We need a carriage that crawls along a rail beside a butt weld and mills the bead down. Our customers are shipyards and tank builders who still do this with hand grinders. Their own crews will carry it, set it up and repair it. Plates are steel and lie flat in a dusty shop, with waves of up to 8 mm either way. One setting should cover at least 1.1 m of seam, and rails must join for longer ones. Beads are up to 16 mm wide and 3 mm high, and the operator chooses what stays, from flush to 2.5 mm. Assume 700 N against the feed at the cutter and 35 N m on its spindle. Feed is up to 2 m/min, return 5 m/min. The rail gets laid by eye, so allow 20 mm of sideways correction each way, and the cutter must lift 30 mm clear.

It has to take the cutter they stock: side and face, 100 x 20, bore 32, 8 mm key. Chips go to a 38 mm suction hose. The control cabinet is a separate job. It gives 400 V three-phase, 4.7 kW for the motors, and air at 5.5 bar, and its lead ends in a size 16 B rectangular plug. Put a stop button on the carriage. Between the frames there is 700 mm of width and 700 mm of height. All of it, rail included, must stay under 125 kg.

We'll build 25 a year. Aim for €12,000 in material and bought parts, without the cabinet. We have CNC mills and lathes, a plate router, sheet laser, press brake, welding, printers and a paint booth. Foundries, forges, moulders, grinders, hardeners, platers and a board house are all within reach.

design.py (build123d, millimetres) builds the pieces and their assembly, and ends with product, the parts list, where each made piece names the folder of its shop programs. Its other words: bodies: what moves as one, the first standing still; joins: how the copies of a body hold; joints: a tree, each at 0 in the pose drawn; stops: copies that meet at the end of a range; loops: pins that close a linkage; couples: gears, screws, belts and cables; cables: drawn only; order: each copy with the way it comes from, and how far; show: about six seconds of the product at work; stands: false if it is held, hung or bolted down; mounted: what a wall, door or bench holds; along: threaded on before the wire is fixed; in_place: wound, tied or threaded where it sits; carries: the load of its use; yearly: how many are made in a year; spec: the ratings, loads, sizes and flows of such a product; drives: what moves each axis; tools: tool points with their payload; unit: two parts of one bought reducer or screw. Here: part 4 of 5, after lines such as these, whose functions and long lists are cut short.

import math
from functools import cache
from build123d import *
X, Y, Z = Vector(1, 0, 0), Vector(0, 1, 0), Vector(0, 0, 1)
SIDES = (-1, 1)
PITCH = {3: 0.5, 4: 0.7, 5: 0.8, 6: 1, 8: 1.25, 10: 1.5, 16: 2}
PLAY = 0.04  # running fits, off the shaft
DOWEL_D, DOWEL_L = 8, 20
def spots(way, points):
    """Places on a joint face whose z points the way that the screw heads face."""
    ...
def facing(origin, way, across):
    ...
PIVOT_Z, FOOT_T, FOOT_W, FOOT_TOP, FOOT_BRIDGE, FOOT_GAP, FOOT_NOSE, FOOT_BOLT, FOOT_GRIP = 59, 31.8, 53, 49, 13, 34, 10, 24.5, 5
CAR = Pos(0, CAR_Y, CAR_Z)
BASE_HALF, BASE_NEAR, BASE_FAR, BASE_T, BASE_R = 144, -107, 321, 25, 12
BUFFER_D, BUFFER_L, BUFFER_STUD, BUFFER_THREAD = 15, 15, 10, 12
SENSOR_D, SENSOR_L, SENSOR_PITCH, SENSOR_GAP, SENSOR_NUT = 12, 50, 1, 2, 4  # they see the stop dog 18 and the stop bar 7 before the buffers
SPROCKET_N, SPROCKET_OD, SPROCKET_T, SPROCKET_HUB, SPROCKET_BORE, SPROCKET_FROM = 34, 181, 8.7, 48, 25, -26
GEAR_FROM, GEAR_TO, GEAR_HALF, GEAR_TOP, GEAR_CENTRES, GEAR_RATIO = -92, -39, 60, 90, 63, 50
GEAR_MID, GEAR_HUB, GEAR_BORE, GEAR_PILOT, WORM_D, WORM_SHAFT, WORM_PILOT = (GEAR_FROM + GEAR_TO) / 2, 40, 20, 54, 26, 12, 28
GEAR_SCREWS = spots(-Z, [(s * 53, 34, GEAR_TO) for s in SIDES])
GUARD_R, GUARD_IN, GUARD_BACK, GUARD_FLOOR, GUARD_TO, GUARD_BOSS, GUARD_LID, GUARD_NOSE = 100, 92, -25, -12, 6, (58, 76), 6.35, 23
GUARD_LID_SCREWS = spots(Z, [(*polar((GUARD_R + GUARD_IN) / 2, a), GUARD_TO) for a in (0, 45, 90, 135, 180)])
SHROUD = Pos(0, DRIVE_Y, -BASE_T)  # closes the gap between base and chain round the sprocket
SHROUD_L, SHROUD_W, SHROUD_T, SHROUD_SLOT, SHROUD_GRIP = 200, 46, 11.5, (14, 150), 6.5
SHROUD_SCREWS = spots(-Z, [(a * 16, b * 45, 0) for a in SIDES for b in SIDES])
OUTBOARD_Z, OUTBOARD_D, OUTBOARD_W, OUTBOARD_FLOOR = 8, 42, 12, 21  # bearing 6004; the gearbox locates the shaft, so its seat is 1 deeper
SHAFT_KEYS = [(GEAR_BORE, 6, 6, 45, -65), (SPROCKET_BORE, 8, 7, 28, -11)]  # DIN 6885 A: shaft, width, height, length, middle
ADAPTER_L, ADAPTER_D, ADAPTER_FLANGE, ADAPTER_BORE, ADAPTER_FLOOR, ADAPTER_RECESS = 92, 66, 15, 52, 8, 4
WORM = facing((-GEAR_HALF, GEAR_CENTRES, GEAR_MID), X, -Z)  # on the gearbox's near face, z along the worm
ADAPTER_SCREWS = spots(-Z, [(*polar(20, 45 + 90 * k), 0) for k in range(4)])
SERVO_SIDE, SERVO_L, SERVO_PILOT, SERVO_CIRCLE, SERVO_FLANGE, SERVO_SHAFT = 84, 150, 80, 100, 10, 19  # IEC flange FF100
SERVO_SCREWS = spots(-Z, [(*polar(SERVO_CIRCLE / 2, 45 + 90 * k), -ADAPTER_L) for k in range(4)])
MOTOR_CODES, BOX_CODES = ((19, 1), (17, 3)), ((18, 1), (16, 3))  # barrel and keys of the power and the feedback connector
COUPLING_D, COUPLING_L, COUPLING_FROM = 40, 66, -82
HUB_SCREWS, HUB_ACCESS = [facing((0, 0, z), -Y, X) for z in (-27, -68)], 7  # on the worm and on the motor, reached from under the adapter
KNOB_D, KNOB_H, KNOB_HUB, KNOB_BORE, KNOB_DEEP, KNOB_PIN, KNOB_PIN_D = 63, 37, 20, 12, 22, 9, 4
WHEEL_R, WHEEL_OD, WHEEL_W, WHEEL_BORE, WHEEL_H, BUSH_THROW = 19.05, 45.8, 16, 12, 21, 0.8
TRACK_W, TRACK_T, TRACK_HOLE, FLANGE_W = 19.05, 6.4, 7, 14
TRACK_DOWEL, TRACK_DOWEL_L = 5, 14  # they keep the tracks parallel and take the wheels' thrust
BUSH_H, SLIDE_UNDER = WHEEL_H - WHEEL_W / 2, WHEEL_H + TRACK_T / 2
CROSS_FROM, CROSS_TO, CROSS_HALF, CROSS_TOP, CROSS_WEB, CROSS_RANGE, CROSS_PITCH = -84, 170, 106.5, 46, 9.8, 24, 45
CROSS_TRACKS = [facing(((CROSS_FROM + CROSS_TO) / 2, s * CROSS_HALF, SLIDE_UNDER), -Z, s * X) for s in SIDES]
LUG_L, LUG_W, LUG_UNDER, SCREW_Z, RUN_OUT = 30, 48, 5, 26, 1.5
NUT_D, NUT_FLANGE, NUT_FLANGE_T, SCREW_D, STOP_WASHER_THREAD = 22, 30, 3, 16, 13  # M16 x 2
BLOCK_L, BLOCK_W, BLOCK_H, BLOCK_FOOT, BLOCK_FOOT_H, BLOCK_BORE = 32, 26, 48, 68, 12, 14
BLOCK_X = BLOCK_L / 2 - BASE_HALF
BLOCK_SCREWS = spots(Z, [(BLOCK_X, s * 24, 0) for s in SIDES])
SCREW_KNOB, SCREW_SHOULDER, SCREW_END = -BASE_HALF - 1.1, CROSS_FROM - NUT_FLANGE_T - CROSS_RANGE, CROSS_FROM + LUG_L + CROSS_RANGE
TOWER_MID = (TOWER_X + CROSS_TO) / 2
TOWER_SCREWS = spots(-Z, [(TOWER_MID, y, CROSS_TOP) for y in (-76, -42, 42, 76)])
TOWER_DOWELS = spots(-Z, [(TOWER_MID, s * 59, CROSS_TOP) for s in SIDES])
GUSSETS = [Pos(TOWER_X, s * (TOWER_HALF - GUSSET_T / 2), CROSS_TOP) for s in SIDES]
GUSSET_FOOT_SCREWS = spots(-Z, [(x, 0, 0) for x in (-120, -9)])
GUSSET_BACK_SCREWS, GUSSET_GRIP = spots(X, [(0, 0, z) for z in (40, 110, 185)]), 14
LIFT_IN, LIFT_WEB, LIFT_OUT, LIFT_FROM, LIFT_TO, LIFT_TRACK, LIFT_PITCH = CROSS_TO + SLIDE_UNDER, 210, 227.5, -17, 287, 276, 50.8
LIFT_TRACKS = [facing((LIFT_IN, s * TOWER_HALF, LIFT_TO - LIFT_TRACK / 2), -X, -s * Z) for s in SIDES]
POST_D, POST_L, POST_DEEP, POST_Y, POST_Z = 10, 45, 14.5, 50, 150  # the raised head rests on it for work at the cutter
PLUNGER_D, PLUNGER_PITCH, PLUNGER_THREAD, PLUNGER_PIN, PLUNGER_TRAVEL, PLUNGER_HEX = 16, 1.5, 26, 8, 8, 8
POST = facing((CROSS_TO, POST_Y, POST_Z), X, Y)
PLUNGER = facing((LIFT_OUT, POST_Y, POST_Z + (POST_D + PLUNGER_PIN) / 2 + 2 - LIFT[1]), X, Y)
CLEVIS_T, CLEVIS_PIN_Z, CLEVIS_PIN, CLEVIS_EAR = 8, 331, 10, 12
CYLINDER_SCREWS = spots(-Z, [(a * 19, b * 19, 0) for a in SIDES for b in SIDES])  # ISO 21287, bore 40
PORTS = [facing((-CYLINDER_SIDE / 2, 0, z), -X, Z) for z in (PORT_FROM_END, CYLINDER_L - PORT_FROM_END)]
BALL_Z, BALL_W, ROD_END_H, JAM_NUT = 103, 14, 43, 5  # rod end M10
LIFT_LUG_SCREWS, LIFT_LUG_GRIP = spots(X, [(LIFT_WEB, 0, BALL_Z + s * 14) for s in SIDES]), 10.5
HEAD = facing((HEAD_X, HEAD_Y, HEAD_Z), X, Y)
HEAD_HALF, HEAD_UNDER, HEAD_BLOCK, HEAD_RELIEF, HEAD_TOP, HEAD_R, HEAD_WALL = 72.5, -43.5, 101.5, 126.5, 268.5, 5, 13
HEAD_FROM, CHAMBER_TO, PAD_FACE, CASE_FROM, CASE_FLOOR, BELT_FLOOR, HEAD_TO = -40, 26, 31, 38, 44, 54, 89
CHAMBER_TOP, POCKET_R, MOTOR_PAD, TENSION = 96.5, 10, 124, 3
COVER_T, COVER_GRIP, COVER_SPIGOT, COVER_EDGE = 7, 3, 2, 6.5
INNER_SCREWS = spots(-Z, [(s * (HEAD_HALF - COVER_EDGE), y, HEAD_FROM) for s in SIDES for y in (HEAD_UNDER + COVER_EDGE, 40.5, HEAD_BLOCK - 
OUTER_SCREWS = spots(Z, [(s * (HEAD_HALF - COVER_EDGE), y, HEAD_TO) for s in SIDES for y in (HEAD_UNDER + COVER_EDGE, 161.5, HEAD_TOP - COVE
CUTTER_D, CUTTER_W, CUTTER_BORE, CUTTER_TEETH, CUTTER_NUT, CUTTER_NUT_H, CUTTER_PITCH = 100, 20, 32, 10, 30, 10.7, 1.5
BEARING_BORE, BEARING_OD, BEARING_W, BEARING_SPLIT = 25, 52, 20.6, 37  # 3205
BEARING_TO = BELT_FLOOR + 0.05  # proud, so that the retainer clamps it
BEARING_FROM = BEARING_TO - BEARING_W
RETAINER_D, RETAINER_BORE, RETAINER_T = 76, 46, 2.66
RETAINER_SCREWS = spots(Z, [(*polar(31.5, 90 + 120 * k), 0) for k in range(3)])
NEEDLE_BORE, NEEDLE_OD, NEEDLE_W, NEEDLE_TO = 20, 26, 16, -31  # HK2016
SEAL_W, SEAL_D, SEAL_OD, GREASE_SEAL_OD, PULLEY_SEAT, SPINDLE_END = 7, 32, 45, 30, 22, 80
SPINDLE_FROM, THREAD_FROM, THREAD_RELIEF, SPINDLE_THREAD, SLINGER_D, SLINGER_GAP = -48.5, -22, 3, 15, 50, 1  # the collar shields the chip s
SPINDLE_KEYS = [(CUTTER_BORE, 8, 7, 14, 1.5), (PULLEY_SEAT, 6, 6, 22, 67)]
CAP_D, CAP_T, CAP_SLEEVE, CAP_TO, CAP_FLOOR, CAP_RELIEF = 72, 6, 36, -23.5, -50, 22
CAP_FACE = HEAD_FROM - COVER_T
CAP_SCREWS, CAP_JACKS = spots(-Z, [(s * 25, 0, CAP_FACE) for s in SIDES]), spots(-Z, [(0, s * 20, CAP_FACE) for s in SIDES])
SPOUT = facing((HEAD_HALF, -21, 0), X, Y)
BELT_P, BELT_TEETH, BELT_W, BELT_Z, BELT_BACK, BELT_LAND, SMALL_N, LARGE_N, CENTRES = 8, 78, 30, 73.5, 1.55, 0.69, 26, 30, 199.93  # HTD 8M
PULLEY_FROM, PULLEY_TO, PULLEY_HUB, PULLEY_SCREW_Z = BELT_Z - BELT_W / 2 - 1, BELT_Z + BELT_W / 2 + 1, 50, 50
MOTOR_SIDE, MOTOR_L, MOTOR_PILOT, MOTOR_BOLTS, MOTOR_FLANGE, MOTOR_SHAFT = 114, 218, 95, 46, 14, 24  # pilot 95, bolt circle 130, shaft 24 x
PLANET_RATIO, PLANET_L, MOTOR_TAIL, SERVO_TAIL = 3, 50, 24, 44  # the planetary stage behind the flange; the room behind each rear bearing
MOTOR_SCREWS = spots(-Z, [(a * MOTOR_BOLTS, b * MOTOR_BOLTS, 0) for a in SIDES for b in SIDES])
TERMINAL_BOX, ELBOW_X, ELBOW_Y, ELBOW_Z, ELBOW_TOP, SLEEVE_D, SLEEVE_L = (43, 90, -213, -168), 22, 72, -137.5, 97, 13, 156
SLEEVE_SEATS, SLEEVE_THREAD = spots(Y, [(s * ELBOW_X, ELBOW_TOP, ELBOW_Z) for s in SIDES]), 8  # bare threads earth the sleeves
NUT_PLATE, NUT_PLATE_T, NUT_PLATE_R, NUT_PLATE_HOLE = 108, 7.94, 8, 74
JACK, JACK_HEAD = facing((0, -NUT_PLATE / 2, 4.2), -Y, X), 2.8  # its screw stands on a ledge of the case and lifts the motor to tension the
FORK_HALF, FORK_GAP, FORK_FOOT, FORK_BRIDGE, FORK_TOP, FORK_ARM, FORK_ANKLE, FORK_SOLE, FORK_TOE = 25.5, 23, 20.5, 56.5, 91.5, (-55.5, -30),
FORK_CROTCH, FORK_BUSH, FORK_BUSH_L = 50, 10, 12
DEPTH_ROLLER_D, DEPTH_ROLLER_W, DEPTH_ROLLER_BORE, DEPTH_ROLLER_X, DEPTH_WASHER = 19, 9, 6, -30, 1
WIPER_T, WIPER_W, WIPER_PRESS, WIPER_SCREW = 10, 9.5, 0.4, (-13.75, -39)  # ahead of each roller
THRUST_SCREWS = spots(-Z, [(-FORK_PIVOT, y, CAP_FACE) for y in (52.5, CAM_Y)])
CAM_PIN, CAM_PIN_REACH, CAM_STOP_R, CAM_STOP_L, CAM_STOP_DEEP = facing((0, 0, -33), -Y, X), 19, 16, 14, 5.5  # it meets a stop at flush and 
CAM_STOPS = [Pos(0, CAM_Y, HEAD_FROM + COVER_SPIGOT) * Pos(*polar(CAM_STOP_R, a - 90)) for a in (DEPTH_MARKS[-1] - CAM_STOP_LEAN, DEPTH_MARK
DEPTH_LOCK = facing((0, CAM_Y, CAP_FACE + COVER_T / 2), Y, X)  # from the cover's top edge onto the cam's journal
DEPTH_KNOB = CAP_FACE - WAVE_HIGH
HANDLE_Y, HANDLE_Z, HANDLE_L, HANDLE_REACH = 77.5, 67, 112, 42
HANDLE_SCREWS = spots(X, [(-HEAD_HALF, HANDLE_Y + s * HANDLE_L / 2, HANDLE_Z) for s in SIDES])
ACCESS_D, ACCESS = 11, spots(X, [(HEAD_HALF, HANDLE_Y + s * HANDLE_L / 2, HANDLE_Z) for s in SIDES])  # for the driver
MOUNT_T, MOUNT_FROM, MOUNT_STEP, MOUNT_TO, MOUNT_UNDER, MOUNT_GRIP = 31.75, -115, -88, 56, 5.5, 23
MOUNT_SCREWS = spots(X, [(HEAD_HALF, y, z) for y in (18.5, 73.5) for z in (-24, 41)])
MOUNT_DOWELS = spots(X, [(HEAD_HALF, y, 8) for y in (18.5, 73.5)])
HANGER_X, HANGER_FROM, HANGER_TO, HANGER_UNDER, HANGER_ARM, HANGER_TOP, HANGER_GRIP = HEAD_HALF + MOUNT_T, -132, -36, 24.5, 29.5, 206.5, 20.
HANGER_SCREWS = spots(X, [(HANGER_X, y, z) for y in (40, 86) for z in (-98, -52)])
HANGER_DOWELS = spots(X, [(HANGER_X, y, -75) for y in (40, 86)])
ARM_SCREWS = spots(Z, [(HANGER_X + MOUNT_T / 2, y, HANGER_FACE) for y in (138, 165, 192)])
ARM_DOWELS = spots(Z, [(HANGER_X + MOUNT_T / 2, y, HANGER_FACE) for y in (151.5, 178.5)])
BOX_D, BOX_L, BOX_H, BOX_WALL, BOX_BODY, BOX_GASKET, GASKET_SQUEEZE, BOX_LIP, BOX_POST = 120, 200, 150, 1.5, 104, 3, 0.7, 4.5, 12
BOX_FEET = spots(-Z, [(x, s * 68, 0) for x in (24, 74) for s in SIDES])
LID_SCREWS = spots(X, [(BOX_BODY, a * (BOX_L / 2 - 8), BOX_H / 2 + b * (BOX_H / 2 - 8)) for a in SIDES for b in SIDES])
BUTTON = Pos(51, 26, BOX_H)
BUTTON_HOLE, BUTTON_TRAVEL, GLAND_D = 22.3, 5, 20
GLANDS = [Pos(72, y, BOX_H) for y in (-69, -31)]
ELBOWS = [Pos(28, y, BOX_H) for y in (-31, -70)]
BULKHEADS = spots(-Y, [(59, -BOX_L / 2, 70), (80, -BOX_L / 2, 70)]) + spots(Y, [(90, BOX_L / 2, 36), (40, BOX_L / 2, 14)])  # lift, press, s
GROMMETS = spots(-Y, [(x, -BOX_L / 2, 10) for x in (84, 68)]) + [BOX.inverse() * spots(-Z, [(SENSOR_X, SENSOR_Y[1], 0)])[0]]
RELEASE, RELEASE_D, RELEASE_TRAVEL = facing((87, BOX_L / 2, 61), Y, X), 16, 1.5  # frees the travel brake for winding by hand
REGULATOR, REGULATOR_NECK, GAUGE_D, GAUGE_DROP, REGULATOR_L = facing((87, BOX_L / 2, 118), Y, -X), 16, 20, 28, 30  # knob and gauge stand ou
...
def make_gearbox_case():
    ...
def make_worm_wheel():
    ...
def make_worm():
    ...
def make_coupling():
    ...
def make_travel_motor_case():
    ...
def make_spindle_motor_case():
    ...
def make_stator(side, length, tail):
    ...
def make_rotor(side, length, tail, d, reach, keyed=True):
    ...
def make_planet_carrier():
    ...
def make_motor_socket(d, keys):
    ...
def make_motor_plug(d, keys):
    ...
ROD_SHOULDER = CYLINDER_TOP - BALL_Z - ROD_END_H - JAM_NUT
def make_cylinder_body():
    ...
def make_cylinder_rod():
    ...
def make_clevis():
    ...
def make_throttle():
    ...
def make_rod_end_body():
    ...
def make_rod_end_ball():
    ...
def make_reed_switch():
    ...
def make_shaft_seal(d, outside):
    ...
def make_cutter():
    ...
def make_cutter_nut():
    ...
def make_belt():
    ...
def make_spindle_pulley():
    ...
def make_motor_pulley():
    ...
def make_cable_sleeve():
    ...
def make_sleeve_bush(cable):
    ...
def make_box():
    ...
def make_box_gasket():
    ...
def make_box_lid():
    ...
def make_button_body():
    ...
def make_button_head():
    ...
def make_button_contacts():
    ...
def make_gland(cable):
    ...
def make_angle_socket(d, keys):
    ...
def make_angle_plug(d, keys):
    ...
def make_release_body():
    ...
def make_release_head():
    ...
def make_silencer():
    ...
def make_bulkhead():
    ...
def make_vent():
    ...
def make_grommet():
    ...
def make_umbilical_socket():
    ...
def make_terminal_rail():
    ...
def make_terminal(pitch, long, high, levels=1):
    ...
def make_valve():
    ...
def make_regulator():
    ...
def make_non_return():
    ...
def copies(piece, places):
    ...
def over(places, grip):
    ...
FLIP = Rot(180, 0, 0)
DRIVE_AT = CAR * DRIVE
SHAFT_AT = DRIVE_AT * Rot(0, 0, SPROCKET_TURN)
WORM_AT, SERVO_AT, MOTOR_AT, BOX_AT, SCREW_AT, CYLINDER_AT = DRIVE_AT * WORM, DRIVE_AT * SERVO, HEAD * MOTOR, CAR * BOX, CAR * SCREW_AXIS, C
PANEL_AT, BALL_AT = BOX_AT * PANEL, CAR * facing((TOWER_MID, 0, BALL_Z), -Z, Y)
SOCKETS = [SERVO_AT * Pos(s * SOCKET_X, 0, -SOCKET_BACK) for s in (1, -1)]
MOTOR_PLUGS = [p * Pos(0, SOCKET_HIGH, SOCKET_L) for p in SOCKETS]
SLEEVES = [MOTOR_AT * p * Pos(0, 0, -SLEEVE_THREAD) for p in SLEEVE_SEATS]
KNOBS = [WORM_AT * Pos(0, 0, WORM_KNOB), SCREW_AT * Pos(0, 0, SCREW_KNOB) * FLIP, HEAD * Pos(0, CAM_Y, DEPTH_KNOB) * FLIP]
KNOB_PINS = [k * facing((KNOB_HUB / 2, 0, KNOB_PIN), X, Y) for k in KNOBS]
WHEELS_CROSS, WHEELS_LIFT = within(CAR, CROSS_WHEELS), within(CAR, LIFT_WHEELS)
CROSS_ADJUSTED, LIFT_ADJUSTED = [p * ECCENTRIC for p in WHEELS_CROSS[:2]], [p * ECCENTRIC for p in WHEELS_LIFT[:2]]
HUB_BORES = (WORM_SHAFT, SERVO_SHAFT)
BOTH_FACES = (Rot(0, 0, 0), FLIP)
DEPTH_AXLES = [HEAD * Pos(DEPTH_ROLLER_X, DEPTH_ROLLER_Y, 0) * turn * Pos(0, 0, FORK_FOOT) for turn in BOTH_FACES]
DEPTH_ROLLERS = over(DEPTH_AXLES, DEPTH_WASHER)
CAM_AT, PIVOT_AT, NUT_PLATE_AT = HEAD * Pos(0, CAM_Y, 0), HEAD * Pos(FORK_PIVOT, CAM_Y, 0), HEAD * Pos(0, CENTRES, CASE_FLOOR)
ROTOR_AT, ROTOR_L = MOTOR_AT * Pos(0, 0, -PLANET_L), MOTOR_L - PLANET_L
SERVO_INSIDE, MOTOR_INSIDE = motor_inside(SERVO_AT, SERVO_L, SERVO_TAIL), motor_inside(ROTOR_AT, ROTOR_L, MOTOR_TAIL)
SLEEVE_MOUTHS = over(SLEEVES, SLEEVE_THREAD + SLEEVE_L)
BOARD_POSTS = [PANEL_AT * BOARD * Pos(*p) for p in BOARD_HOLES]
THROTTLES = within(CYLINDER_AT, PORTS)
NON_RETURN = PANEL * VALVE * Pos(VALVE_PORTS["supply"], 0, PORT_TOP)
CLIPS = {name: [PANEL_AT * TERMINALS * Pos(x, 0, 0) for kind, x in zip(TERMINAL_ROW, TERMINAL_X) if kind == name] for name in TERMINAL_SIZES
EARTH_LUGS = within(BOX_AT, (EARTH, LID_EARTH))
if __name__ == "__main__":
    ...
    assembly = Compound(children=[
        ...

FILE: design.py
        CAR * SHROUD * make_sprocket_shroud(),  # Sprocket shroud-1
        *copies(make_cap_screw(4, 16), over(within(CAR * SHROUD, SHROUD_SCREWS), SHROUD_GRIP)),  # Shroud screw
        DRIVE_AT * make_guard_cover(),  # Guard cover-1
        *copies(make_cap_screw(4, 16), over(within(DRIVE_AT, GUARD_LID_SCREWS), GUARD_LID)),  # Guard cover screw
        DRIVE_AT * Pos(0, 0, OUTBOARD_Z) * make_ring(27.06, OUTBOARD_D, OUTBOARD_W),  # Outboard outer ring-1
        DRIVE_AT * Pos(0, 0, OUTBOARD_Z) * make_ring(20, 27, OUTBOARD_W),  # Outboard inner ring-1
        SHAFT_AT * make_sprocket_shaft(),  # Sprocket shaft-1
        SHAFT_AT * key_place(*SHAFT_KEYS[0]) * make_key(*SHAFT_KEYS[0][1:4]),  # Wheel key-1
        SHAFT_AT * key_place(*SHAFT_KEYS[1]) * make_key(*SHAFT_KEYS[1][1:4]),  # Sprocket key-1
        SHAFT_AT * make_sprocket(),  # Sprocket-1
        SHAFT_AT * facing((SPROCKET_BORE / 2 + 2.99 + 8, 0, -16), X, Y) * make_set_screw(6, 8),  # Sprocket set screw-1
        DRIVE_AT * make_gearbox_case(),  # Gearbox case-1
        *copies(make_ring(GEAR_HUB, 52, 7), within(DRIVE_AT, GEAR_BEARINGS)),  # Gearbox wheel bearing
        *copies(make_ring(WORM_SHAFT, 28, 8), within(DRIVE_AT, WORM_BEARINGS)),  # Gearbox worm bearing

        SHAFT_AT * make_worm_wheel(),  # Worm wheel-1
        WORM_AT * make_worm(),  # Worm-1
        *copies(make_cap_screw(6, 70), over(within(DRIVE_AT, GEAR_SCREWS), GEAR_TO - GEAR_FROM)),  # Gearbox screw
        WORM_AT * make_motor_adapter(),  # Motor adapter-1
        *copies(make_cap_screw(5, 16), over(within(WORM_AT, ADAPTER_SCREWS), ADAPTER_FLOOR)),  # Adapter screw
        WORM_AT * make_coupling(),  # Coupling-1
        *copies(make_set_screw(5, 10), [WORM_AT * p * Pos(0, 0, bore / 2 + 9.99) for p, bore in zip(HUB_SCREWS, HUB_BORES)]),  # Coupling set screw
        SERVO_AT * make_travel_motor_case(),  # Travel motor case-1
        SERVO_AT * make_stator(SERVO_SIDE, SERVO_L, SERVO_TAIL),  # Travel motor stator-1
        SERVO_AT * make_rotor(SERVO_SIDE, SERVO_L, SERVO_TAIL, SERVO_SHAFT, 40),  # Travel motor rotor-1
        *copies(make_ring(20, 47, 14), SERVO_INSIDE[:2]),  # Travel motor bearing
        SERVO_INSIDE[2] * make_ring(20.4, 68, 20),  # Travel motor brake-1
        SERVO_INSIDE[3] * make_ring(12.6, 52, 16),  # Travel motor resolver-1
        SOCKETS[0] * make_motor_socket(*MOTOR_CODES[0]),  # Travel motor socket-1
        SOCKETS[1] * make_motor_socket(*MOTOR_CODES[1]),  # Travel motor signal socket-1
        MOTOR_PLUGS[0] * make_motor_plug(*MOTOR_CODES[0]),  # Motor plug-1
        MOTOR_PLUGS[1] * make_motor_plug(*MOTOR_CODES[1]),  # Motor signal plug-1
        *copies(make_cap_screw(6, 20), over(within(WORM_AT, SERVO_SCREWS), SERVO_FLANGE)),  # Servo screw
        *copies(make_star_knob(), KNOBS[:2]),  # Star knob
        KNOBS[2] * make_star_knob(4, 28, True),  # Depth knob-1
        *copies(make_spring_pin(), KNOB_PINS),  # Knob pin
        # Cross slide
        CAR * make_screw_block(),  # Screw block-1
        *copies(make_cap_screw(6, 25), over(within(CAR, BLOCK_SCREWS), BLOCK_FOOT_H)),  # Block screw
        *copies(make_flanged_bush(), [SCREW_AT * Pos(0, 0, BLOCK_X + BLOCK_L / 2), SCREW_AT * Pos(0, 0, -BASE_HALF) * FLIP]),  # Screw bush
        CAR * Pos(BLOCK_X, 0, SCREW_Z + (KNOB_BORE - PLAY) / 2 + 16) * make_tipped_screw(6, 16),  # Drag screw-1
        SCREW_AT * make_cross_screw(),  # Cross screw-1
        SCREW_AT * Pos(0, 0, SCREW_END) * make_ring(6.4, 18, 1.6),  # Stop washer-1
        SCREW_AT * Pos(0, 0, SCREW_END + 1.6) * make_cap_screw(6, 12),  # Stop washer screw-1
        SCREW_AT * Pos(0, 0, CROSS_FROM) * make_cross_nut(),  # Cross nut-1
        CAR * Pos(CROSS_FROM + LUG_L / 2, 0, SCREW_Z + NUT_D / 2 + 8.02) * make_set_screw(5, 8),  # Nut set screw-1
        CAR * make_cross_slide(),  # Cross slide-1
        *copies(make_v_track(CROSS_TO - CROSS_FROM, CROSS_PITCH), within(CAR, CROSS_TRACKS)),  # Cross track
        *copies(make_cap_screw(4, 16), over(within(CAR, across(CROSS_TRACKS, track_holes(CROSS_PITCH))), TRACK_T)),  # Cross track screw
        *copies(make_pin(TRACK_DOWEL, TRACK_DOWEL_L), over(within(CAR, across(CROSS_TRACKS, track_dowels(CROSS_PITCH))), TRACK_T - TRACK_DOWEL_L)),  # Cross track dowel
        *copies(make_wheel_bush(BUSH_THROW), CROSS_ADJUSTED + LIFT_ADJUSTED),  # Eccentric bush
        *copies(make_wheel_bush(0), WHEELS_CROSS[2:] + WHEELS_LIFT[2:]),  # Plain bush
        *copies(make_wheel_hub(WHEEL_R, WHEEL_BORE, WHEEL_W), over(CROSS_ADJUSTED + WHEELS_CROSS[2:] + LIFT_ADJUSTED + WHEELS_LIFT[2:], WHEEL_H)),  # Wheel hub
        *copies(make_wheel_tyre(WHEEL_R, WHEEL_OD, WHEEL_W - 0.6), over(CROSS_ADJUSTED + WHEELS_CROSS[2:] + LIFT_ADJUSTED + WHEELS_LIFT[2:], WHEEL_H)),  # Wheel
        *copies(make_ring(8.4, 16, 1.6), over(WHEELS_CROSS + WHEELS_LIFT, BUSH_H + WHEEL_W)),  # Wheel washer
        *copies(make_button_screw(8, 45), over(WHEELS_CROSS + WHEELS_LIFT, BUSH_H + WHEEL_W + 1.6)),  # Wheel screw
        # Tower and lift
        CAR * make_tower(),  # Tower-1
        *copies(make_cap_screw(6, 25), over(within(CAR, TOWER_SCREWS), CROSS_WEB)),  # Tower screw
        *copies(make_pin(8, 20), over(within(CAR, TOWER_DOWELS), -DOWEL_L / 2 - 0.2)),  # Tower dowel
        *copies(make_gusset(), within(CAR, GUSSETS)),  # Gusset
        *copies(make_cap_screw(5, 20), over(within(CAR, across(GUSSETS, GUSSET_FOOT_SCREWS)), CROSS_WEB)),  # Gusset foot screw
        *copies(make_cap_screw(5, 25), over(within(CAR, across(GUSSETS, GUSSET_BACK_SCREWS)), GUSSET_GRIP)),  # Gusset back screw
        CYLINDER_AT * make_clevis(),  # Clevis-1
        CAR * facing((TOWER_MID - 25, 0, CLEVIS_PIN_Z), X, Y) * make_pin(10, 50),  # Clevis pin-1
        *copies(make_cap_screw(6, 20), over(within(CYLINDER_AT, CYLINDER_SCREWS), CLEVIS_T)),  # Clevis screw
        CYLINDER_AT * make_cylinder_body(),  # Cylinder body-1
        CYLINDER_AT * make_cylinder_rod(),  # Cylinder rod-1
        *copies(make_throttle(), THROTTLES),  # Throttle
        CYLINDER_AT * make_reed_switch(),  # Reed switch-1
        BALL_AT * Pos(0, 0, -ROD_END_H - JAM_NUT) * make_nut(10, 16, JAM_NUT),  # Jam nut-1
        BALL_AT * make_rod_end_body(),  # Rod end-1
        BALL_AT * make_rod_end_ball(),  # Rod end ball-1
        CAR * facing((TOWER_MID - BALL_W / 2, 0, BALL_Z), -X, Y) * make_cap_screw(10, 35),  # Rod end screw-1
        CAR * make_lift_lug(),  # Lift lug-1
        *copies(make_cap_screw(6, 25), over(within(CAR, LIFT_LUG_SCREWS), LIFT_LUG_GRIP)),  # Lug screw
        CAR * make_lift_plate(),  # Lift plate-1
        *copies(make_v_track(LIFT_TRACK, LIFT_PITCH), within(CAR, LIFT_TRACKS)),  # Lift track
        *copies(make_cap_screw(4, 16), over(within(CAR, across(LIFT_TRACKS, track_holes(LIFT_PITCH))), TRACK_T)),  # Lift track screw
        *copies(make_pin(TRACK_DOWEL, TRACK_DOWEL_L), over(within(CAR, across(LIFT_TRACKS, track_dowels(LIFT_PITCH))), TRACK_T - TRACK_DOWEL_L)),  # Lift track dowel
        CAR * POST * Pos(0, 0, 0.5 - POST_DEEP) * make_pin(POST_D, POST_L),  # Lock post-1
        CAR * PLUNGER * make_plunger_body(),  # Lift lock body-1
        CAR * PLUNGER * make_plunger_pin(),  # Lift lock pin-1
        # Head
        HEAD * make_hanger(),  # Hanger-1
        *copies(make_cap_screw(8, 35), over(within(HEAD, ARM_SCREWS), HANGER_GRIP)),  # Arm screw
        *copies(make_pin(8, 20), over(within(HEAD, ARM_DOWELS), -DOWEL_L / 2)),  # Arm dowel
        *copies(make_cap_screw(8, 40), over(within(HEAD, HANGER_SCREWS), MOUNT_GRIP)),  # Hanger screw
        *copies(make_pin(8, 20), over(within(HEAD, HANGER_DOWELS), -DOWEL_L / 2)),  # Hanger dowel
        HEAD * make_head_mount(),  # Head mount-1
        *copies(make_cap_screw(8, 35), over(within(HEAD, MOUNT_SCREWS), MOUNT_GRIP)),  # Mount screw
        *copies(make_pin(8, 20), over(within(HEAD, MOUNT_DOWELS), -DOWEL_L / 2)),  # Mount dowel
        HEAD * make_head_housing(),  # Head housing-1
        HEAD * make_cutter_cover(),  # Cutter cover-1
        *copies(make_cap_screw(6, 16), over(within(HEAD, INNER_SCREWS), COVER_GRIP)),  # Cutter cover screw
        HEAD * make_belt_cover(),  # Belt cover-1
        *copies(make_cap_screw(6, 16), over(within(HEAD, OUTER_SCREWS), COVER_GRIP)),  # Belt cover screw
        HEAD * make_bearing_cap(),  # Bearing cap-1
        *copies(make_sunk_screw(4, 12), over(within(HEAD, CAP_SCREWS), CAP_T)),  # Cap screw
        HEAD * facing((-HEAD_HALF, HANDLE_Y, HANDLE_Z), -X, Y) * make_bow_handle(),  # Bow handle-1
        *copies(make_cap_screw(6, 25), over(within(HEAD, HANDLE_SCREWS), HEAD_WALL)),  # Handle screw
        *copies(make_hole_plug(), within(HEAD, ACCESS)),  # Access plug
        HEAD * SPOUT * make_chip_spout(),  # Chip spout-1
        HEAD * Pos(0, 0, BEARING_FROM) * make_ring(BEARING_SPLIT + 0.06, BEARING_OD, BEARING_W),  # Spindle bearing outer ring-1
        HEAD * Pos(0, 0, BEARING_FROM) * make_ring(BEARING_BORE, BEARING_SPLIT, BEARING_W),  # Spindle bearing inner ring-1
        HEAD * Pos(0, 0, BEARING_TO) * make_bearing_retainer(),  # Bearing retainer-1
        *copies(make_sunk_screw(4, 10), over(within(HEAD, RETAINER_SCREWS), BEARING_TO + RETAINER_T)),  # Retainer screw
        HEAD * Pos(0, 0, NEEDLE_TO - NEEDLE_W) * make_ring(NEEDLE_BORE + PLAY, NEEDLE_OD, NEEDLE_W),  # Needle bearing-1
        HEAD * Pos(0, 0, CHAMBER_TO) * make_shaft_seal(SEAL_D, SEAL_OD),  # Chip seal-1
        HEAD * Pos(0, 0, CAP_TO) * FLIP * make_shaft_seal(NEEDLE_BORE, GREASE_SEAL_OD),  # Grease seal-1
        HEAD * make_spindle(),  # Spindle-1
        HEAD * key_place(*SPINDLE_KEYS[0]) * make_key(*SPINDLE_KEYS[0][1:4]),  # Cutter key-1
        HEAD * make_cutter(),  # Cutter-1
        HEAD * Pos(0, 0, -CUTTER_W / 2) * FLIP * make_cutter_nut(),  # Cutter nut-1
        HEAD * key_place(*SPINDLE_KEYS[1]) * make_key(*SPINDLE_KEYS[1][1:4]),  # Pulley key-1
        HEAD * make_spindle_pulley(),  # Spindle pulley-1
        HEAD * Pos(0, 0, SPINDLE_END + 0.5) * make_ring(6.6, 30, 3),  # Pulley washer-1
        HEAD * Pos(0, 0, SPINDLE_END + 3.5) * make_cap_screw(6, 16),  # Pulley screw-1
        HEAD * Pos(0, 0, BELT_Z) * make_belt(),  # Belt-1
        HEAD * Pos(0, CENTRES, 0) * make_motor_pulley(),  # Motor pulley-1
        HEAD * facing((0, CENTRES + MOTOR_SHAFT / 2 + 11.99, PULLEY_SCREW_Z), Y, X) * make_set_screw(5, 12),  # Pulley set screw-1
        MOTOR_AT * make_spindle_motor_case(),  # Spindle motor case-1
        ROTOR_AT * make_stator(MOTOR_SIDE, ROTOR_L, MOTOR_TAIL),  # Spindle motor stator-1
        ROTOR_AT * make_rotor(MOTOR_SIDE, ROTOR_L, MOTOR_TAIL, 19, 24, keyed=False),  # Spindle motor rotor-1
        MOTOR_AT * make_planet_carrier(),  # Spindle motor output-1
        MOTOR_AT * Pos(0, 0, -20) * make_ring(25, 52, 18),  # Spindle motor output bearing-1
        *copies(make_ring(20, 47, 14), MOTOR_INSIDE[:2]),  # Spindle motor bearing
        MOTOR_INSIDE[3] * make_ring(12.6, 52, 16),  # Spindle motor resolver-1
        *copies(make_cable_sleeve(), SLEEVES),  # Cable sleeve
        SLEEVE_MOUTHS[0] * make_sleeve_bush(9.5),  # Power sleeve bush-1
        SLEEVE_MOUTHS[1] * make_sleeve_bush(7),  # Signal sleeve bush-1
        NUT_PLATE_AT * make_nut_plate(),  # Nut plate-1
        NUT_PLATE_AT * JACK * Pos(0, 0, (MOTOR_PAD - NUT_PLATE) / 2 - JACK_HEAD) * make_hex_screw(4, 16, 7, JACK_HEAD),  # Jack screw-1
        *copies(make_cap_screw(8, 35), over(within(MOTOR_AT, MOTOR_SCREWS), MOTOR_FLANGE)),  # Motor screw
        HEAD * make_depth_fork(),  # Depth fork-1
        PIVOT_AT * Pos(0, 0, -44) * make_pin(8, 80),  # Fork pivot-1
        *copies(make_ring(DOWEL_D + 0.05, FORK_BUSH, FORK_BUSH_L), [PIVOT_AT * turn * Pos(0, 0, FORK_HALF - FORK_BUSH_L) for turn in BOTH_FACES]),  # Fork bush
        *copies(make_shoulder_screw(), DEPTH_AXLES),  # Depth roller pin
        *copies(make_ring(DEPTH_ROLLER_BORE, 12, DEPTH_WASHER), DEPTH_AXLES),  # Depth roller washer
        *copies(make_ring(DEPTH_ROLLER_BORE, 12.5, DEPTH_ROLLER_W), DEPTH_ROLLERS),  # Depth roller hub
        *copies(make_ring(12.56, DEPTH_ROLLER_D, DEPTH_ROLLER_W), DEPTH_ROLLERS),  # Depth roller
        *copies(make_roller_wiper(), [HEAD * Pos(0, 0, z) for z in (FORK_FOOT, -FORK_FOOT - WIPER_T)]),  # Roller wiper
        *copies(make_button_screw(4, 16), [HEAD * Pos(*WIPER_SCREW) * turn * Pos(0, 0, FORK_FOOT + WIPER_T) for turn in BOTH_FACES]),  # Wiper screw
        CAM_AT * make_depth_cam(),  # Depth cam-1
        CAM_AT * CAM_PIN * Pos(0, 0, CAM_PIN_REACH) * make_spring_pin(),  # Cam pin-1
        *copies(make_pin(KNOB_PIN_D, CAM_STOP_L), over(within(HEAD, CAM_STOPS), 0.5 - CAM_STOP_DEEP)),  # Cam stop
        CAM_AT * Pos(0, 0, DEPTH_KNOB) * make_wave_washer(),  # Wave washer-1
        HEAD * DEPTH_LOCK * Pos(0, 0, (KNOB_BORE - PLAY) / 2 + 16) * make_tipped_screw(4, 16),  # Depth lock-1
        *copies(make_tipped_screw(6, 20), over(within(HEAD, THRUST_SCREWS), CAP_FACE + FORK_HALF + 20)),  # Fork thrust screw
        # Terminal box
        BOX_AT * make_box(),  # Box-1
        BOX_AT * make_box_gasket(),  # Box gasket-1
        BOX_AT * make_box_lid(),  # Box lid-1
        *copies(make_ring(5.1, 10, 1), over(within(BOX_AT, LID_SCREWS), BOX_D - BOX_BODY)),  # Lid washer
        *copies(make_button_screw(5, 25), over(within(BOX_AT, LID_SCREWS), BOX_D - BOX_BODY + 1)),  # Lid screw
        *copies(make_cap_screw(6, 35), over(within(BOX_AT, BOX_FEET), BASE_T)),  # Box screw
        BOX_AT * BUTTON * make_ring(BUTTON_HOLE, 60, 1),  # Legend disc-1
        BOX_AT * BUTTON * make_button_body(),  # Stop button body-1
        BOX_AT * BUTTON * make_button_head(),  # Stop button head-1
        BOX_AT * BUTTON * Pos(0, 0, -BOX_WALL - 6) * make_ring(22, 29, 6),  # Stop button nut-1
        BOX_AT * BUTTON * make_button_contacts(),  # Stop button contacts-1
        BOX_AT * RELEASE * make_release_body(),  # Brake release body-1
        BOX_AT * RELEASE * make_release_head(),  # Brake release head-1
        BOX_AT * RELEASE * Pos(0, 0, -BOX_WALL - 4) * make_nut(RELEASE_D, 19, 4),  # Brake release nut-1
        BOX_AT * GLANDS[0] * make_gland(9.5),  # Power gland-1
        BOX_AT * GLANDS[1] * make_gland(7),  # Signal gland-1
        BOX_AT * ELBOWS[0] * make_angle_socket(*BOX_CODES[0]),  # Angle socket-1
        BOX_AT * ELBOWS[1] * make_angle_socket(*BOX_CODES[1]),  # Signal angle socket-1
        BOX_AT * ELBOWS[0] * make_angle_plug(*BOX_CODES[0]),  # Angle plug-1
        BOX_AT * ELBOWS[1] * make_angle_plug(*BOX_CODES[1]),  # Signal angle plug-1
        *copies(make_nut(GLAND_D, 26, 6), over(within(BOX_AT, GLANDS + ELBOWS), -BOX_WALL - 6)),  # Gland nut
        *copies(make_bulkhead(), within(BOX_AT, BULKHEADS)),  # Air union
        *copies(make_ring(6, 12, 4), over(within(BOX_AT, BULKHEADS), 10)),  # Air union collar
        *copies(make_nut(14, 17, 4), over(within(BOX_AT, BULKHEADS), -BOX_WALL - 4)),  # Air union nut
        BOX_AT * BULKHEADS[3] * Pos(0, 0, 14) * make_silencer(),  # Exhaust silencer-1
        *copies(make_grommet(), within(BOX_AT, GROMMETS)),  # Grommet
        BOX_AT * VENT * make_vent(),  # Box vent-1
        BOX_AT * UMBILICAL * make_umbilical_socket(),  # Umbilical socket-1
        *copies(make_cap_screw(4, 10), over(within(BOX_AT * UMBILICAL, UMBILICAL_SCREWS), 4)),  # Socket screw
        *copies(make_ring_terminal(), EARTH_LUGS),  # Earth lug
        *copies(make_cap_screw(4, 8), over(EARTH_LUGS, 0.8)),  # Earth screw
        PANEL_AT * make_mounting_panel(),  # Mounting panel-1
        *copies(make_cap_screw(4, 10), over(within(PANEL_AT, PANEL_SCREWS), PANEL_T)),  # Panel screw
        PANEL_AT * TERMINALS * make_terminal_rail(),  # Terminal rail-1
        *copies(make_terminal(*TERMINAL_SIZES["Earth terminal"]), CLIPS["Earth terminal"]),  # Earth terminal
        *copies(make_terminal(*TERMINAL_SIZES["Terminal"]), CLIPS["Terminal"]),  # Terminal
        *copies(make_terminal(*TERMINAL_SIZES["Signal terminal"], levels=2), CLIPS["Signal terminal"]),  # Signal terminal
        *copies(make_terminal(*TERMINAL_SIZES["Terminal stop"], levels=0), CLIPS["Terminal stop"]),  # Terminal stop
        *copies(make_button_screw(4, 6), over([PANEL_AT * TERMINALS * Pos(x, 0, 0) for x in TERMINAL_HOLES], 1)),  # Terminal rail screw
        PANEL_AT * VALVE * make_valve(),  # Valve-1
        BOX_AT * NON_RETURN * make_non_return(),  # Non-return valve-1
        BOX_AT * REGULATOR * make_regulator(),  # Force regulator-1
        BOX_AT * REGULATOR * make_nut(REGULATOR_NECK, 19, 4),  # Regulator nut-1
        *copies(make_cap_screw(3, 25), over(within(PANEL_AT, VALVE_SCREWS), VALVE_T)),  # Valve screw
        *copies(make_standoff(), BOARD_POSTS),  # Standoff
        PANEL_AT * BOARD * Pos(0, 0, STANDOFF) * make_interface_board(),  # Interface board-1
        *copies(make_button_screw(3, 6), over(BOARD_POSTS, STANDOFF + BOARD_T)),  # Board screw
    ])

# ---- The product
ALUMINIUM = "aluminium 6061-T6"
GREEN, GREY, LIGHT_GREY, MOTOR_GREY, SLATE = "#47562e paint", "#454843 paint", "#cfcfcf paint", "#55555a paint", "#3c414b paint"
RED, DARK_RED, YELLOW, BLACK, RUBBER = "#7d0a0a paint", "#6a0c0e paint", "#f2e024 plastic", "black plastic", "black rubber"
BRIGHT, STEEL, STAINLESS, BLACK_STEEL, NICKEL, COPPER, TRACK_STEEL = "aluminium", "ground steel", "stainless steel", "blackened steel", "nickel", "copper", "steel"
MAGNET = "switchable lifting magnet 100 kg, 92 x 60 x 70, lever with detent"
ROLLER, WHEEL = "V guide wheel 31 x 11, sealed double-row ball bearing, bore 3/8 inch, with two spacer washers", "V guide wheel 46 x 16, sealed double-row ball bearing, bore 12"
GEARBOX = "worm gearbox 50:1, 63 centres, 150 N m, hollow output 20, double-ended input, sealed"
TRAVEL_MOTOR = "servo motor 84 mm, 400 V 1 kW, 3.4 N m, 3000 rpm, with resolver, holding brake and thermal protector"
SPINDLE_MOTOR = "servo motor 114 mm, 400 V 3.7 kW, 11.8 N m, 3000 rpm, with planetary stage 3:1, resolver, thermal protector and angle glands"
AIR_CYLINDER, ROD_END = "air cylinder 40 x 50, double-acting, outside thread M10, with reed switch 24 V 100 mA", "female rod end M10, right-hand, bore 10, 14 kN"
ENCLOSURE = "sheet steel terminal box 200 x 150 x 120, IP65, drilled to order"
SPINDLE_BEARING, TRACK_ROLLER = "double-row angular contact ball bearing 3205-2RS, 25 x 52 x 20.6", "track roller LR50/6-2RSR, 6 x 19 x 9, sealed, with thick outer ring"
INDEX_PLUNGER, PUSH_BUTTON = "index plunger M16 x 1.5, pin 8, with rest position", "flush push button, hole 16, 1 NO, 24 V 2 A, IP67"
AIR_REGULATOR = "miniature panel air regulator with gauge, 0.2 to 2 bar, relieving, with return flow, push-in 6 mm"
STOP_BUTTON, BULKHEAD = "emergency stop, low 40 mm mushroom on a metal collar, hole 22, pull release, 2 NC, 24 V 3 A", "push-in bulkhead union 6 mm, M14 x 1"


def made(folder, material, finish, **more):
    return {"folder": folder, "material": material, "finish": finish, **more}


def standard(name, finish=BLACK_STEEL):
    return {"bought": name, "finish": finish}


def bought(name, material, finish, grams=None, **more):
    return {"bought": name, "material": material, "finish": finish, **({"grams": grams} if grams else {}), **more}


def at(place, x=0, y=0, z=0):
    return [round(v, 3) for v in (place * Pos(x, y, z)).position]


def way(place, sign=1):
    return [round(sign * v, 6) for v in place.z_axis.direction]


def male(d, z0, z1, pitch=None):
    return {"male": True, "d": d, "pitch": pitch or PITCH[d], "from": [0, 0, z0], "to": [0, 0, z1]}


def female(d, place, deep, pitch=None):
    return {"male": False, "d": d, "pitch": pitch or PITCH[d], "from": at(place), "to": at(place, z=-deep)}


PIECES = {
    "Rail": made("rail", "aluminium 7075-T6", BRIGHT),
    "Chain": bought("roller chain ANSI 50-1, K1 tabs on every outer link, 111 pitches, rollers on both end pins", "steel", BLACK_STEEL, 2250),
    "Tab screw": standard("ISO7380 M4x12", STAINLESS),
    "Long stiffener": made("long_stiffener", ALUMINIUM, BRIGHT),
    "Short stiffener": made("short_stiffener", ALUMINIUM, BRIGHT),
    "Stiffener screw": standard("ISO4762 M6x35"),
    "Slotted end block": made("slotted_end_block", ALUMINIUM, GREY),
    "Tapped end block": made("tapped_end_block", ALUMINIUM, GREY),
    "End block screw": standard("ISO4762 M6x35"),
    "End block dowel": standard("ISO2338 6x16", STEEL),
    "Joining dowel": standard("ISO2338 12x24", STEEL),
    "Joining screw": bought("knurled thumb screw DIN 653 M8x40, with nylon locking patch", "steel", BLACK_STEEL, 48, threads=[male(8, 0, -40)]),
    "Stop bar": made("stop_bar", "wear steel 450 HB", GREEN),
    "Stop bar screw": standard("ISO4017 M6x16"),
    "Stop dog": made("stop_dog", ALUMINIUM, GREEN),
    "Stop dog screw": standard("ISO4762 M6x20"),
    "Cross beam": made("cross_beam", ALUMINIUM, GREEN),
    "Beam screw": standard("ISO4762 M8x50"),
    "Magnet yoke": made("magnet_yoke", ALUMINIUM, GREEN),
    "Yoke bolt": standard("ISO4762 M10x50", STAINLESS),
    "Yoke washer": standard("ISO7089 M10", STAINLESS),
    "Pivot screw": standard("ISO4762 M6x12"),
    "Magnet body": bought(MAGNET, "steel", DARK_RED, 1950, threads=[female(6, p, 10) for s in SIDES for p in spots(s * Y, [(0, s * FOOT_GAP / 2, PIVOT_Z)])]),
    "Magnet catch": bought(MAGNET, "steel", STEEL, 18),
    "Magnet rotor": bought(MAGNET, "steel", BLACK_STEEL, 550, threads=[{**male(5, 0, 0), "from": at(GRIP_SEAT), "to": at(GRIP_SEAT, z=GRIP_STUD)}]),

    "Magnet grip": bought(MAGNET, "steel", STAINLESS, 40, threads=[female(5, GRIP_SEAT * Pos(0, 0, GRIP_STUD + 3), GRIP_STUD + 3)]),
    "Magnet cap": bought(MAGNET, "ABS", YELLOW, 1),
    "Rating plate": made("rating_plate", "aluminium 5052-H32", "black paint"),
    "Plate screw": standard("ISO7380 M3x6", STAINLESS),
    "Base": made("base", ALUMINIUM, GREEN),
    "Roller yoke": made("roller_yoke", "steel C45", BLACK_STEEL),
    "Roller axle": bought("hardened dowel pin 3/8 x 1 1/4 inch", "steel", STEEL),
    "Yoke shim": made("yoke_shim", "stainless steel 304", STAINLESS),
    "Roller hub": bought(ROLLER, "bearing steel 100Cr6", STEEL, 17),
    "Roller": bought(ROLLER, "bearing steel 100Cr6", STEEL, 25),
    "End collar": made("end_collar", "stainless steel 303", STAINLESS),
    "Collar screw": bought("countersunk screw ISO 10642 M8 x 16, with locking patch DIN 267-28", "steel", BLACK_STEEL, threads=[male(8, -5, -16)]),
    "Skid pad": made("skid_pad", "acetal (POM)", BLACK),
    "Pad screw": standard("ISO4762 M4x16"),
    "Keeper bar": made("keeper_bar", ALUMINIUM, GREEN),
    "Buffer bar": made("buffer_bar", ALUMINIUM, GREEN),
    "Keeper screw": standard("ISO4762 M5x30"),
    "Buffer": bought("rubber buffer 15 x 15 with stud M4 x 10", "rubber NR", RUBBER, 6, threads=[male(4, 0, -BUFFER_STUD)]),
    "Limit sensor": bought("inductive sensor M12 x 1 x 50, all metals at 4 mm, PNP NC, 24 V 15 mA, IP68", "brass", NICKEL, 30, threads=[male(SENSOR_D, 0, SENSOR_L - 4, SENSOR_PITCH)]),
    "Sensor nut": bought("lock nut M12 x 1, 17 across flats, 4 thick", "brass", NICKEL, threads=[female(SENSOR_D, Pos(0, 0, SENSOR_NUT), SENSOR_NUT, SENSOR_PITCH)]),
    "Eye bolt": bought("eye bolt DIN580 M8, 140 kg, stainless A2", "stainless steel 304", STAINLESS, 47, threads=[male(8, 0, -13)]),
    "Cradle": made("cradle", ALUMINIUM, GREEN),
    "Cradle screw": standard("ISO4762 M6x35"),
    "Sprocket guard": made("sprocket_guard", ALUMINIUM, GREEN),
    "Guard screw": standard("ISO4762 M5x16"),
    "Guard dowel": standard("ISO2338 8x20", STEEL),
    "Sprocket shroud": made("sprocket_shroud", "acetal (POM)", BLACK),
    "Shroud screw": standard("ISO4762 M4x16"),
    "Guard cover": made("guard_cover", ALUMINIUM, GREEN),
    "Guard cover screw": standard("ISO4762 M4x16"),
    "Outboard outer ring": standard("BEARING 6004", STEEL),
    "Outboard inner ring": standard("BEARING 6004", STEEL),
    "Sprocket shaft": made("sprocket_shaft", "steel C45", STEEL),
    "Wheel key": bought("parallel key DIN6885 A 6 x 6 x 45, steel C45", "steel C45", STEEL),
    "Sprocket key": bought("parallel key DIN6885 A 8 x 7 x 28, steel C45", "steel C45", STEEL),
    "Sprocket": bought("sprocket ANSI 50, 34 teeth, hardened, bore 25, keyway 8", "steel C45", BLACK_STEEL, 1680, threads=[female(6, facing((SPROCKET_HUB / 2, 0, -16), X, Y), 8.3)]),
    "Sprocket set screw": standard("ISO4026 M6x8"),
    "Gearbox case": bought(GEARBOX, "aluminium", RED, 1520, threads=[female(5, p, 10) for p in within(WORM, ADAPTER_SCREWS)]),
    "Gearbox wheel bearing": bought(GEARBOX, "bearing steel 100Cr6", STEEL, 33),
    "Gearbox worm bearing": bought(GEARBOX, "bearing steel 100Cr6", STEEL, 22),
    "Worm wheel": bought(GEARBOX, "phosphor bronze", STEEL, 1330),
    "Worm": bought(GEARBOX, "steel", STEEL, 385),
    "Gearbox screw": standard("ISO4762 M6x70"),
    "Motor adapter": made("motor_adapter", ALUMINIUM, GREEN),
    "Adapter screw": standard("ISO4762 M5x16"),
    "Coupling": bought("backlash-free jaw coupling size 19, 17 N m, bores 19 and 12 with keyways and set screw holes", "aluminium", BRIGHT, 170,
                       threads=[female(5, p * Pos(0, 0, COUPLING_D / 2), (COUPLING_D - bore) / 2) for p, bore in zip(HUB_SCREWS, HUB_BORES)]),
    "Coupling set screw": standard("ISO4026 M5x10"),
    "Travel motor case": bought(TRAVEL_MOTOR, "aluminium", MOTOR_GREY, 1000),
    "Travel motor stator": bought(TRAVEL_MOTOR, "copper", COPPER, 1050),
    "Travel motor rotor": bought(TRAVEL_MOTOR, "steel", STEEL, 950),
    "Travel motor bearing": bought(TRAVEL_MOTOR, "bearing steel 100Cr6", STEEL, 105),
    "Travel motor brake": bought(TRAVEL_MOTOR, "steel", BLACK_STEEL, 520),
    "Travel motor resolver": bought(TRAVEL_MOTOR, "steel", COPPER, 160),
    "Travel motor socket": bought(TRAVEL_MOTOR, "zinc", NICKEL, 70),
    "Travel motor signal socket": bought(TRAVEL_MOTOR, "zinc", NICKEL, 70),
    "Motor plug": bought("keyed circular power plug M23, 5 poles and earth, 630 V 20 A", "zinc", NICKEL, 110),
    "Motor signal plug": bought("keyed circular signal plug M23, 12 poles, 160 V 7 A", "zinc", NICKEL, 110),
    "Servo screw": standard("ISO4762 M6x20"),
    "Star knob": bought("star knob 63, DIN 6336, plain bore 12, cross-drilled", "PA6-GF30", BLACK, 85),
    "Depth knob": bought("four-lobed knob 63 with pointer, DIN 6335, plain bore 12, cross-drilled", "PA6-GF30", BLACK, 70),
    "Knob pin": bought("slotted spring pin ISO 8752 4 x 20, heavy duty, 11.24 kN", "spring steel", BLACK_STEEL),
    "Screw block": made("screw_block", ALUMINIUM, GREEN),
    "Block screw": standard("ISO4762 M6x25"),
    "Screw bush": bought("flanged plain bush 12 x 14 x 12, flange 20, plastic", "acetal (POM)", BLACK),
    "Drag screw": bought("brass-tipped grub screw M6 x 16", "steel", BLACK_STEEL, 3, threads=[male(6, 0, -14)]),
    "Cross screw": made("cross_screw", "steel C45", BLACK_STEEL, threads=[male(SCREW_D, SCREW_END, SCREW_SHOULDER)]),
    "Stop washer": bought("large washer ISO 7093 M6", "steel", STEEL),
    "Stop washer screw": bought("cap screw ISO 4762 M6 x 12, with locking patch DIN 267-28", "steel", BLACK_STEEL, threads=[male(6, 0, -12)]),
    "Cross nut": made("cross_nut", "phosphor bronze", "phosphor bronze", threads=[female(SCREW_D, Pos(0, 0, LUG_L), LUG_L + NUT_FLANGE_T)]),
    "Nut set screw": standard("ISO4026 M5x8"),
    "Cross slide": made("cross_slide", ALUMINIUM, GREEN),
    "Cross track": bought("V guide track 19 x 6.4, hardened and ground, drilled, 254 long", "steel C45", TRACK_STEEL),
    "Cross track screw": standard("ISO4762 M4x16"),
    "Cross track dowel": standard("ISO2338 5x14", STEEL),
    "Eccentric bush": bought("guide wheel bush 12, for M8, eccentric", "steel", STEEL),
    "Plain bush": bought("guide wheel bush 12, for M8, concentric", "steel", STEEL),
    "Wheel hub": bought(WHEEL, "bearing steel 100Cr6", STEEL, 55),
    "Wheel": bought(WHEEL, "bearing steel 100Cr6", STAINLESS, 80),
    "Wheel washer": standard("ISO7089 M8", STEEL),
    "Wheel screw": standard("ISO7380 M8x45"),
    "Tower": made("tower", ALUMINIUM, GREEN),
    "Tower screw": standard("ISO4762 M6x25"),
    "Tower dowel": standard("ISO2338 8x20", STEEL),
    "Gusset": made("gusset", ALUMINIUM, GREEN),
    "Gusset foot screw": standard("ISO4762 M5x20"),
    "Gusset back screw": standard("ISO4762 M5x25"),
    "Clevis": bought("rear clevis for air cylinder 40, pin 10", "steel", BLACK_STEEL, 260),
    "Clevis pin": standard("ISO2338 10x50", STEEL),
    "Clevis screw": standard("ISO4762 M6x20"),
    "Cylinder body": bought(AIR_CYLINDER, "aluminium", SLATE, 520, threads=[female(6, p, 14) for p in CYLINDER_SCREWS] + [female(9.73, p, 7, 0.907) for p in PORTS]),
    "Cylinder rod": bought(AIR_CYLINDER, "stainless steel", TRACK_STEEL, 230, threads=[male(10, ROD_SHOULDER, ROD_SHOULDER + 21)]),
    "Throttle": bought("one-way flow control G1/8, push-in 6 mm", "brass", NICKEL, 45, threads=[male(9.73, 0, -6, 0.907)]),
    "Reed switch": bought(AIR_CYLINDER, "PA6", BLACK),
    "Jam nut": standard("ISO4035 M10", STEEL),
    "Rod end": bought(ROD_END, "steel", NICKEL, 60, threads=[female(10, Pos(0, 0, 20 - ROD_END_H), 20)]),
    "Rod end ball": bought(ROD_END, "bearing steel 100Cr6", STEEL, 16),
    "Rod end screw": standard("ISO4762 M10x35", STAINLESS),
    "Lift lug": made("lift_lug", ALUMINIUM, GREEN),
    "Lug screw": standard("ISO4762 M6x25"),
    "Lift plate": made("lift_plate", ALUMINIUM, GREEN),
    "Lift track": bought("V guide track 19 x 6.4, hardened and ground, drilled, 276 long", "steel C45", TRACK_STEEL),
    "Lift track screw": standard("ISO4762 M4x16"),
    "Lift track dowel": standard("ISO2338 5x14", STEEL),
    "Lock post": standard("ISO2338 10x45", STEEL),
    "Lift lock body": bought(INDEX_PLUNGER, "steel", BLACK_STEEL, 45, threads=[male(PLUNGER_D, 0, -PLUNGER_THREAD, PLUNGER_PITCH)]),
    "Lift lock pin": bought(INDEX_PLUNGER, "steel", BLACK, 35),
    "Hanger": made("hanger", ALUMINIUM, GREEN),
    "Arm screw": standard("ISO4762 M8x35"),
    "Arm dowel": standard("ISO2338 8x20", STEEL),
    "Hanger screw": standard("ISO4762 M8x40"),
    "Hanger dowel": standard("ISO2338 8x20", STEEL),
    "Head mount": made("head_mount", ALUMINIUM, GREEN),
    "Mount screw": standard("ISO4762 M8x35"),
    "Mount dowel": standard("ISO2338 8x20", STEEL),
    "Head housing": made("head_housing", ALUMINIUM, GREEN),
    "Cutter cover": made("cutter_cover", ALUMINIUM, GREEN),
    "Cutter cover screw": standard("ISO4762 M6x16"),
    "Belt cover": made("belt_cover", ALUMINIUM, GREEN),
    "Belt cover screw": standard("ISO4762 M6x16"),
    "Bearing cap": made("bearing_cap", ALUMINIUM, GREEN),
    "Cap screw": standard("ISO10642 M4x12"),
    "Bow handle": bought("bow handle, oval 20 x 13, 112 centres, M6", "aluminium", BRIGHT, 95, threads=[female(6, Pos(s * HANDLE_L / 2, 0, 14), 14) for s in SIDES]),
    "Handle screw": standard("ISO4762 M6x25"),
    "Access plug": bought("push-in rubber plug for hole 11", "rubber", RUBBER, 1),
    "Chip spout": made("chip_spout", "stainless steel 303", STAINLESS),
    "Spindle bearing outer ring": bought(SPINDLE_BEARING, "bearing steel 100Cr6", STEEL, 100),
    "Spindle bearing inner ring": bought(SPINDLE_BEARING, "bearing steel 100Cr6", STEEL, 75),
    "Bearing retainer": made("bearing_retainer", "mild steel S235", "zinc steel"),
    "Retainer screw": standard("ISO10642 M4x10"),
    "Needle bearing": bought("drawn cup needle bearing HK2016, 20 x 26 x 16", "bearing steel 100Cr6", STEEL, 19),
    "Chip seal": bought("rotary shaft seal 32 x 45 x 7, type AS with dust lip, fkm", "rubber FKM", RUBBER, 12),
    "Grease seal": bought("rotary shaft seal 20 x 30 x 7, type AS with dust lip, fkm", "rubber FKM", RUBBER, 6),
    "Spindle": made("spindle", "case-hardening steel 16MnCr5", STEEL, threads=[male(CUTTER_NUT, THREAD_FROM, -CUTTER_W / 2, CUTTER_PITCH)]),
    "Cutter key": bought("parallel key DIN6885 A 8 x 7 x 14, steel C45", "steel C45", STEEL),
    "Cutter": bought("side and face cutter 100 x 20, bore 32, ten carbide inserts", "hardened tool steel", BLACK_STEEL, 860),
    "Cutter nut": bought("self-locking slotted nut GUK 6, M30 x 1.5, nylon insert", "steel", BLACK_STEEL, 55, threads=[female(CUTTER_NUT, Pos(0, 0, CUTTER_NUT_H), CUTTER_NUT_H, CUTTER_PITCH)]),
    "Pulley key": bought("parallel key DIN6885 A 6 x 6 x 22, steel C45", "steel C45", STEEL),
    "Spindle pulley": bought("timing pulley HTD 8M, 30 teeth, 30 mm belt, bore 22, keyway", "steel", STEEL, 880),
    "Pulley washer": bought("shaft end washer 6.6 x 30 x 3", "steel", STEEL),
    "Pulley screw": bought("cap screw ISO 4762 M6 x 16, with locking patch DIN 267-28", "steel", BLACK_STEEL, threads=[male(6, 0, -16)]),
    "Belt": bought("timing belt round-tooth 8 mm, 30 wide, endless, 624 long, 78 teeth, carbon cords", "rubber", RUBBER, 100, flexible=True),
    "Motor pulley": bought("timing pulley HTD 8M, 26 teeth, 30 mm belt, bore 24, keyway", "steel", STEEL, 830,
                           threads=[female(5, facing((0, PULLEY_HUB / 2, PULLEY_SCREW_Z), Y, X), (PULLEY_HUB - MOTOR_SHAFT) / 2)]),
    "Pulley set screw": standard("ISO4026 M5x12"),
    "Spindle motor case": bought(SPINDLE_MOTOR, "aluminium", "black paint", 2900, threads=[female(SLEEVE_D, p, SLEEVE_THREAD, 1) for p in SLEEVE_SEATS]),
    "Spindle motor stator": bought(SPINDLE_MOTOR, "copper", COPPER, 3400),
    "Spindle motor rotor": bought(SPINDLE_MOTOR, "steel", STEEL, 2100),
    "Spindle motor output": bought(SPINDLE_MOTOR, "steel", STEEL, 1100),
    "Spindle motor output bearing": bought(SPINDLE_MOTOR, "bearing steel 100Cr6", STEEL, 160),
    "Spindle motor bearing": bought(SPINDLE_MOTOR, "bearing steel 100Cr6", STEEL, 105),
    "Spindle motor resolver": bought(SPINDLE_MOTOR, "steel", COPPER, 160),
    "Cable sleeve": bought("zinc-plated steel conduit 13 x 1.5, 164 long, one end threaded M13 x 1, the other bored for a bush", "steel", "zinc steel", threads=[male(SLEEVE_D, SLEEVE_THREAD, 0, 1)]),
    "Power sleeve bush": bought("strain-relief rubber bush for bore 11.4, cable 9.5", "rubber", RUBBER, 1),
    "Signal sleeve bush": bought("strain-relief rubber bush for bore 11.4, cable 7", "rubber", RUBBER, 1),
    "Nut plate": made("nut_plate", "mild steel S235", "zinc steel"),
    "Jack screw": bought("hexagon screw ISO 4017 M4 x 16, with locking patch DIN 267-28", "steel", BLACK_STEEL, threads=[male(4, 0, -16)]),
    "Motor screw": standard("ISO4762 M8x35"),
    "Depth fork": made("depth_fork", "aluminium 7075-T6", BRIGHT),
    "Fork pivot": standard("ISO2338 8x80", STEEL),
    "Fork bush": bought("wrapped plain bush 8 x 10 x 12, PTFE-lined", "steel", STEEL),
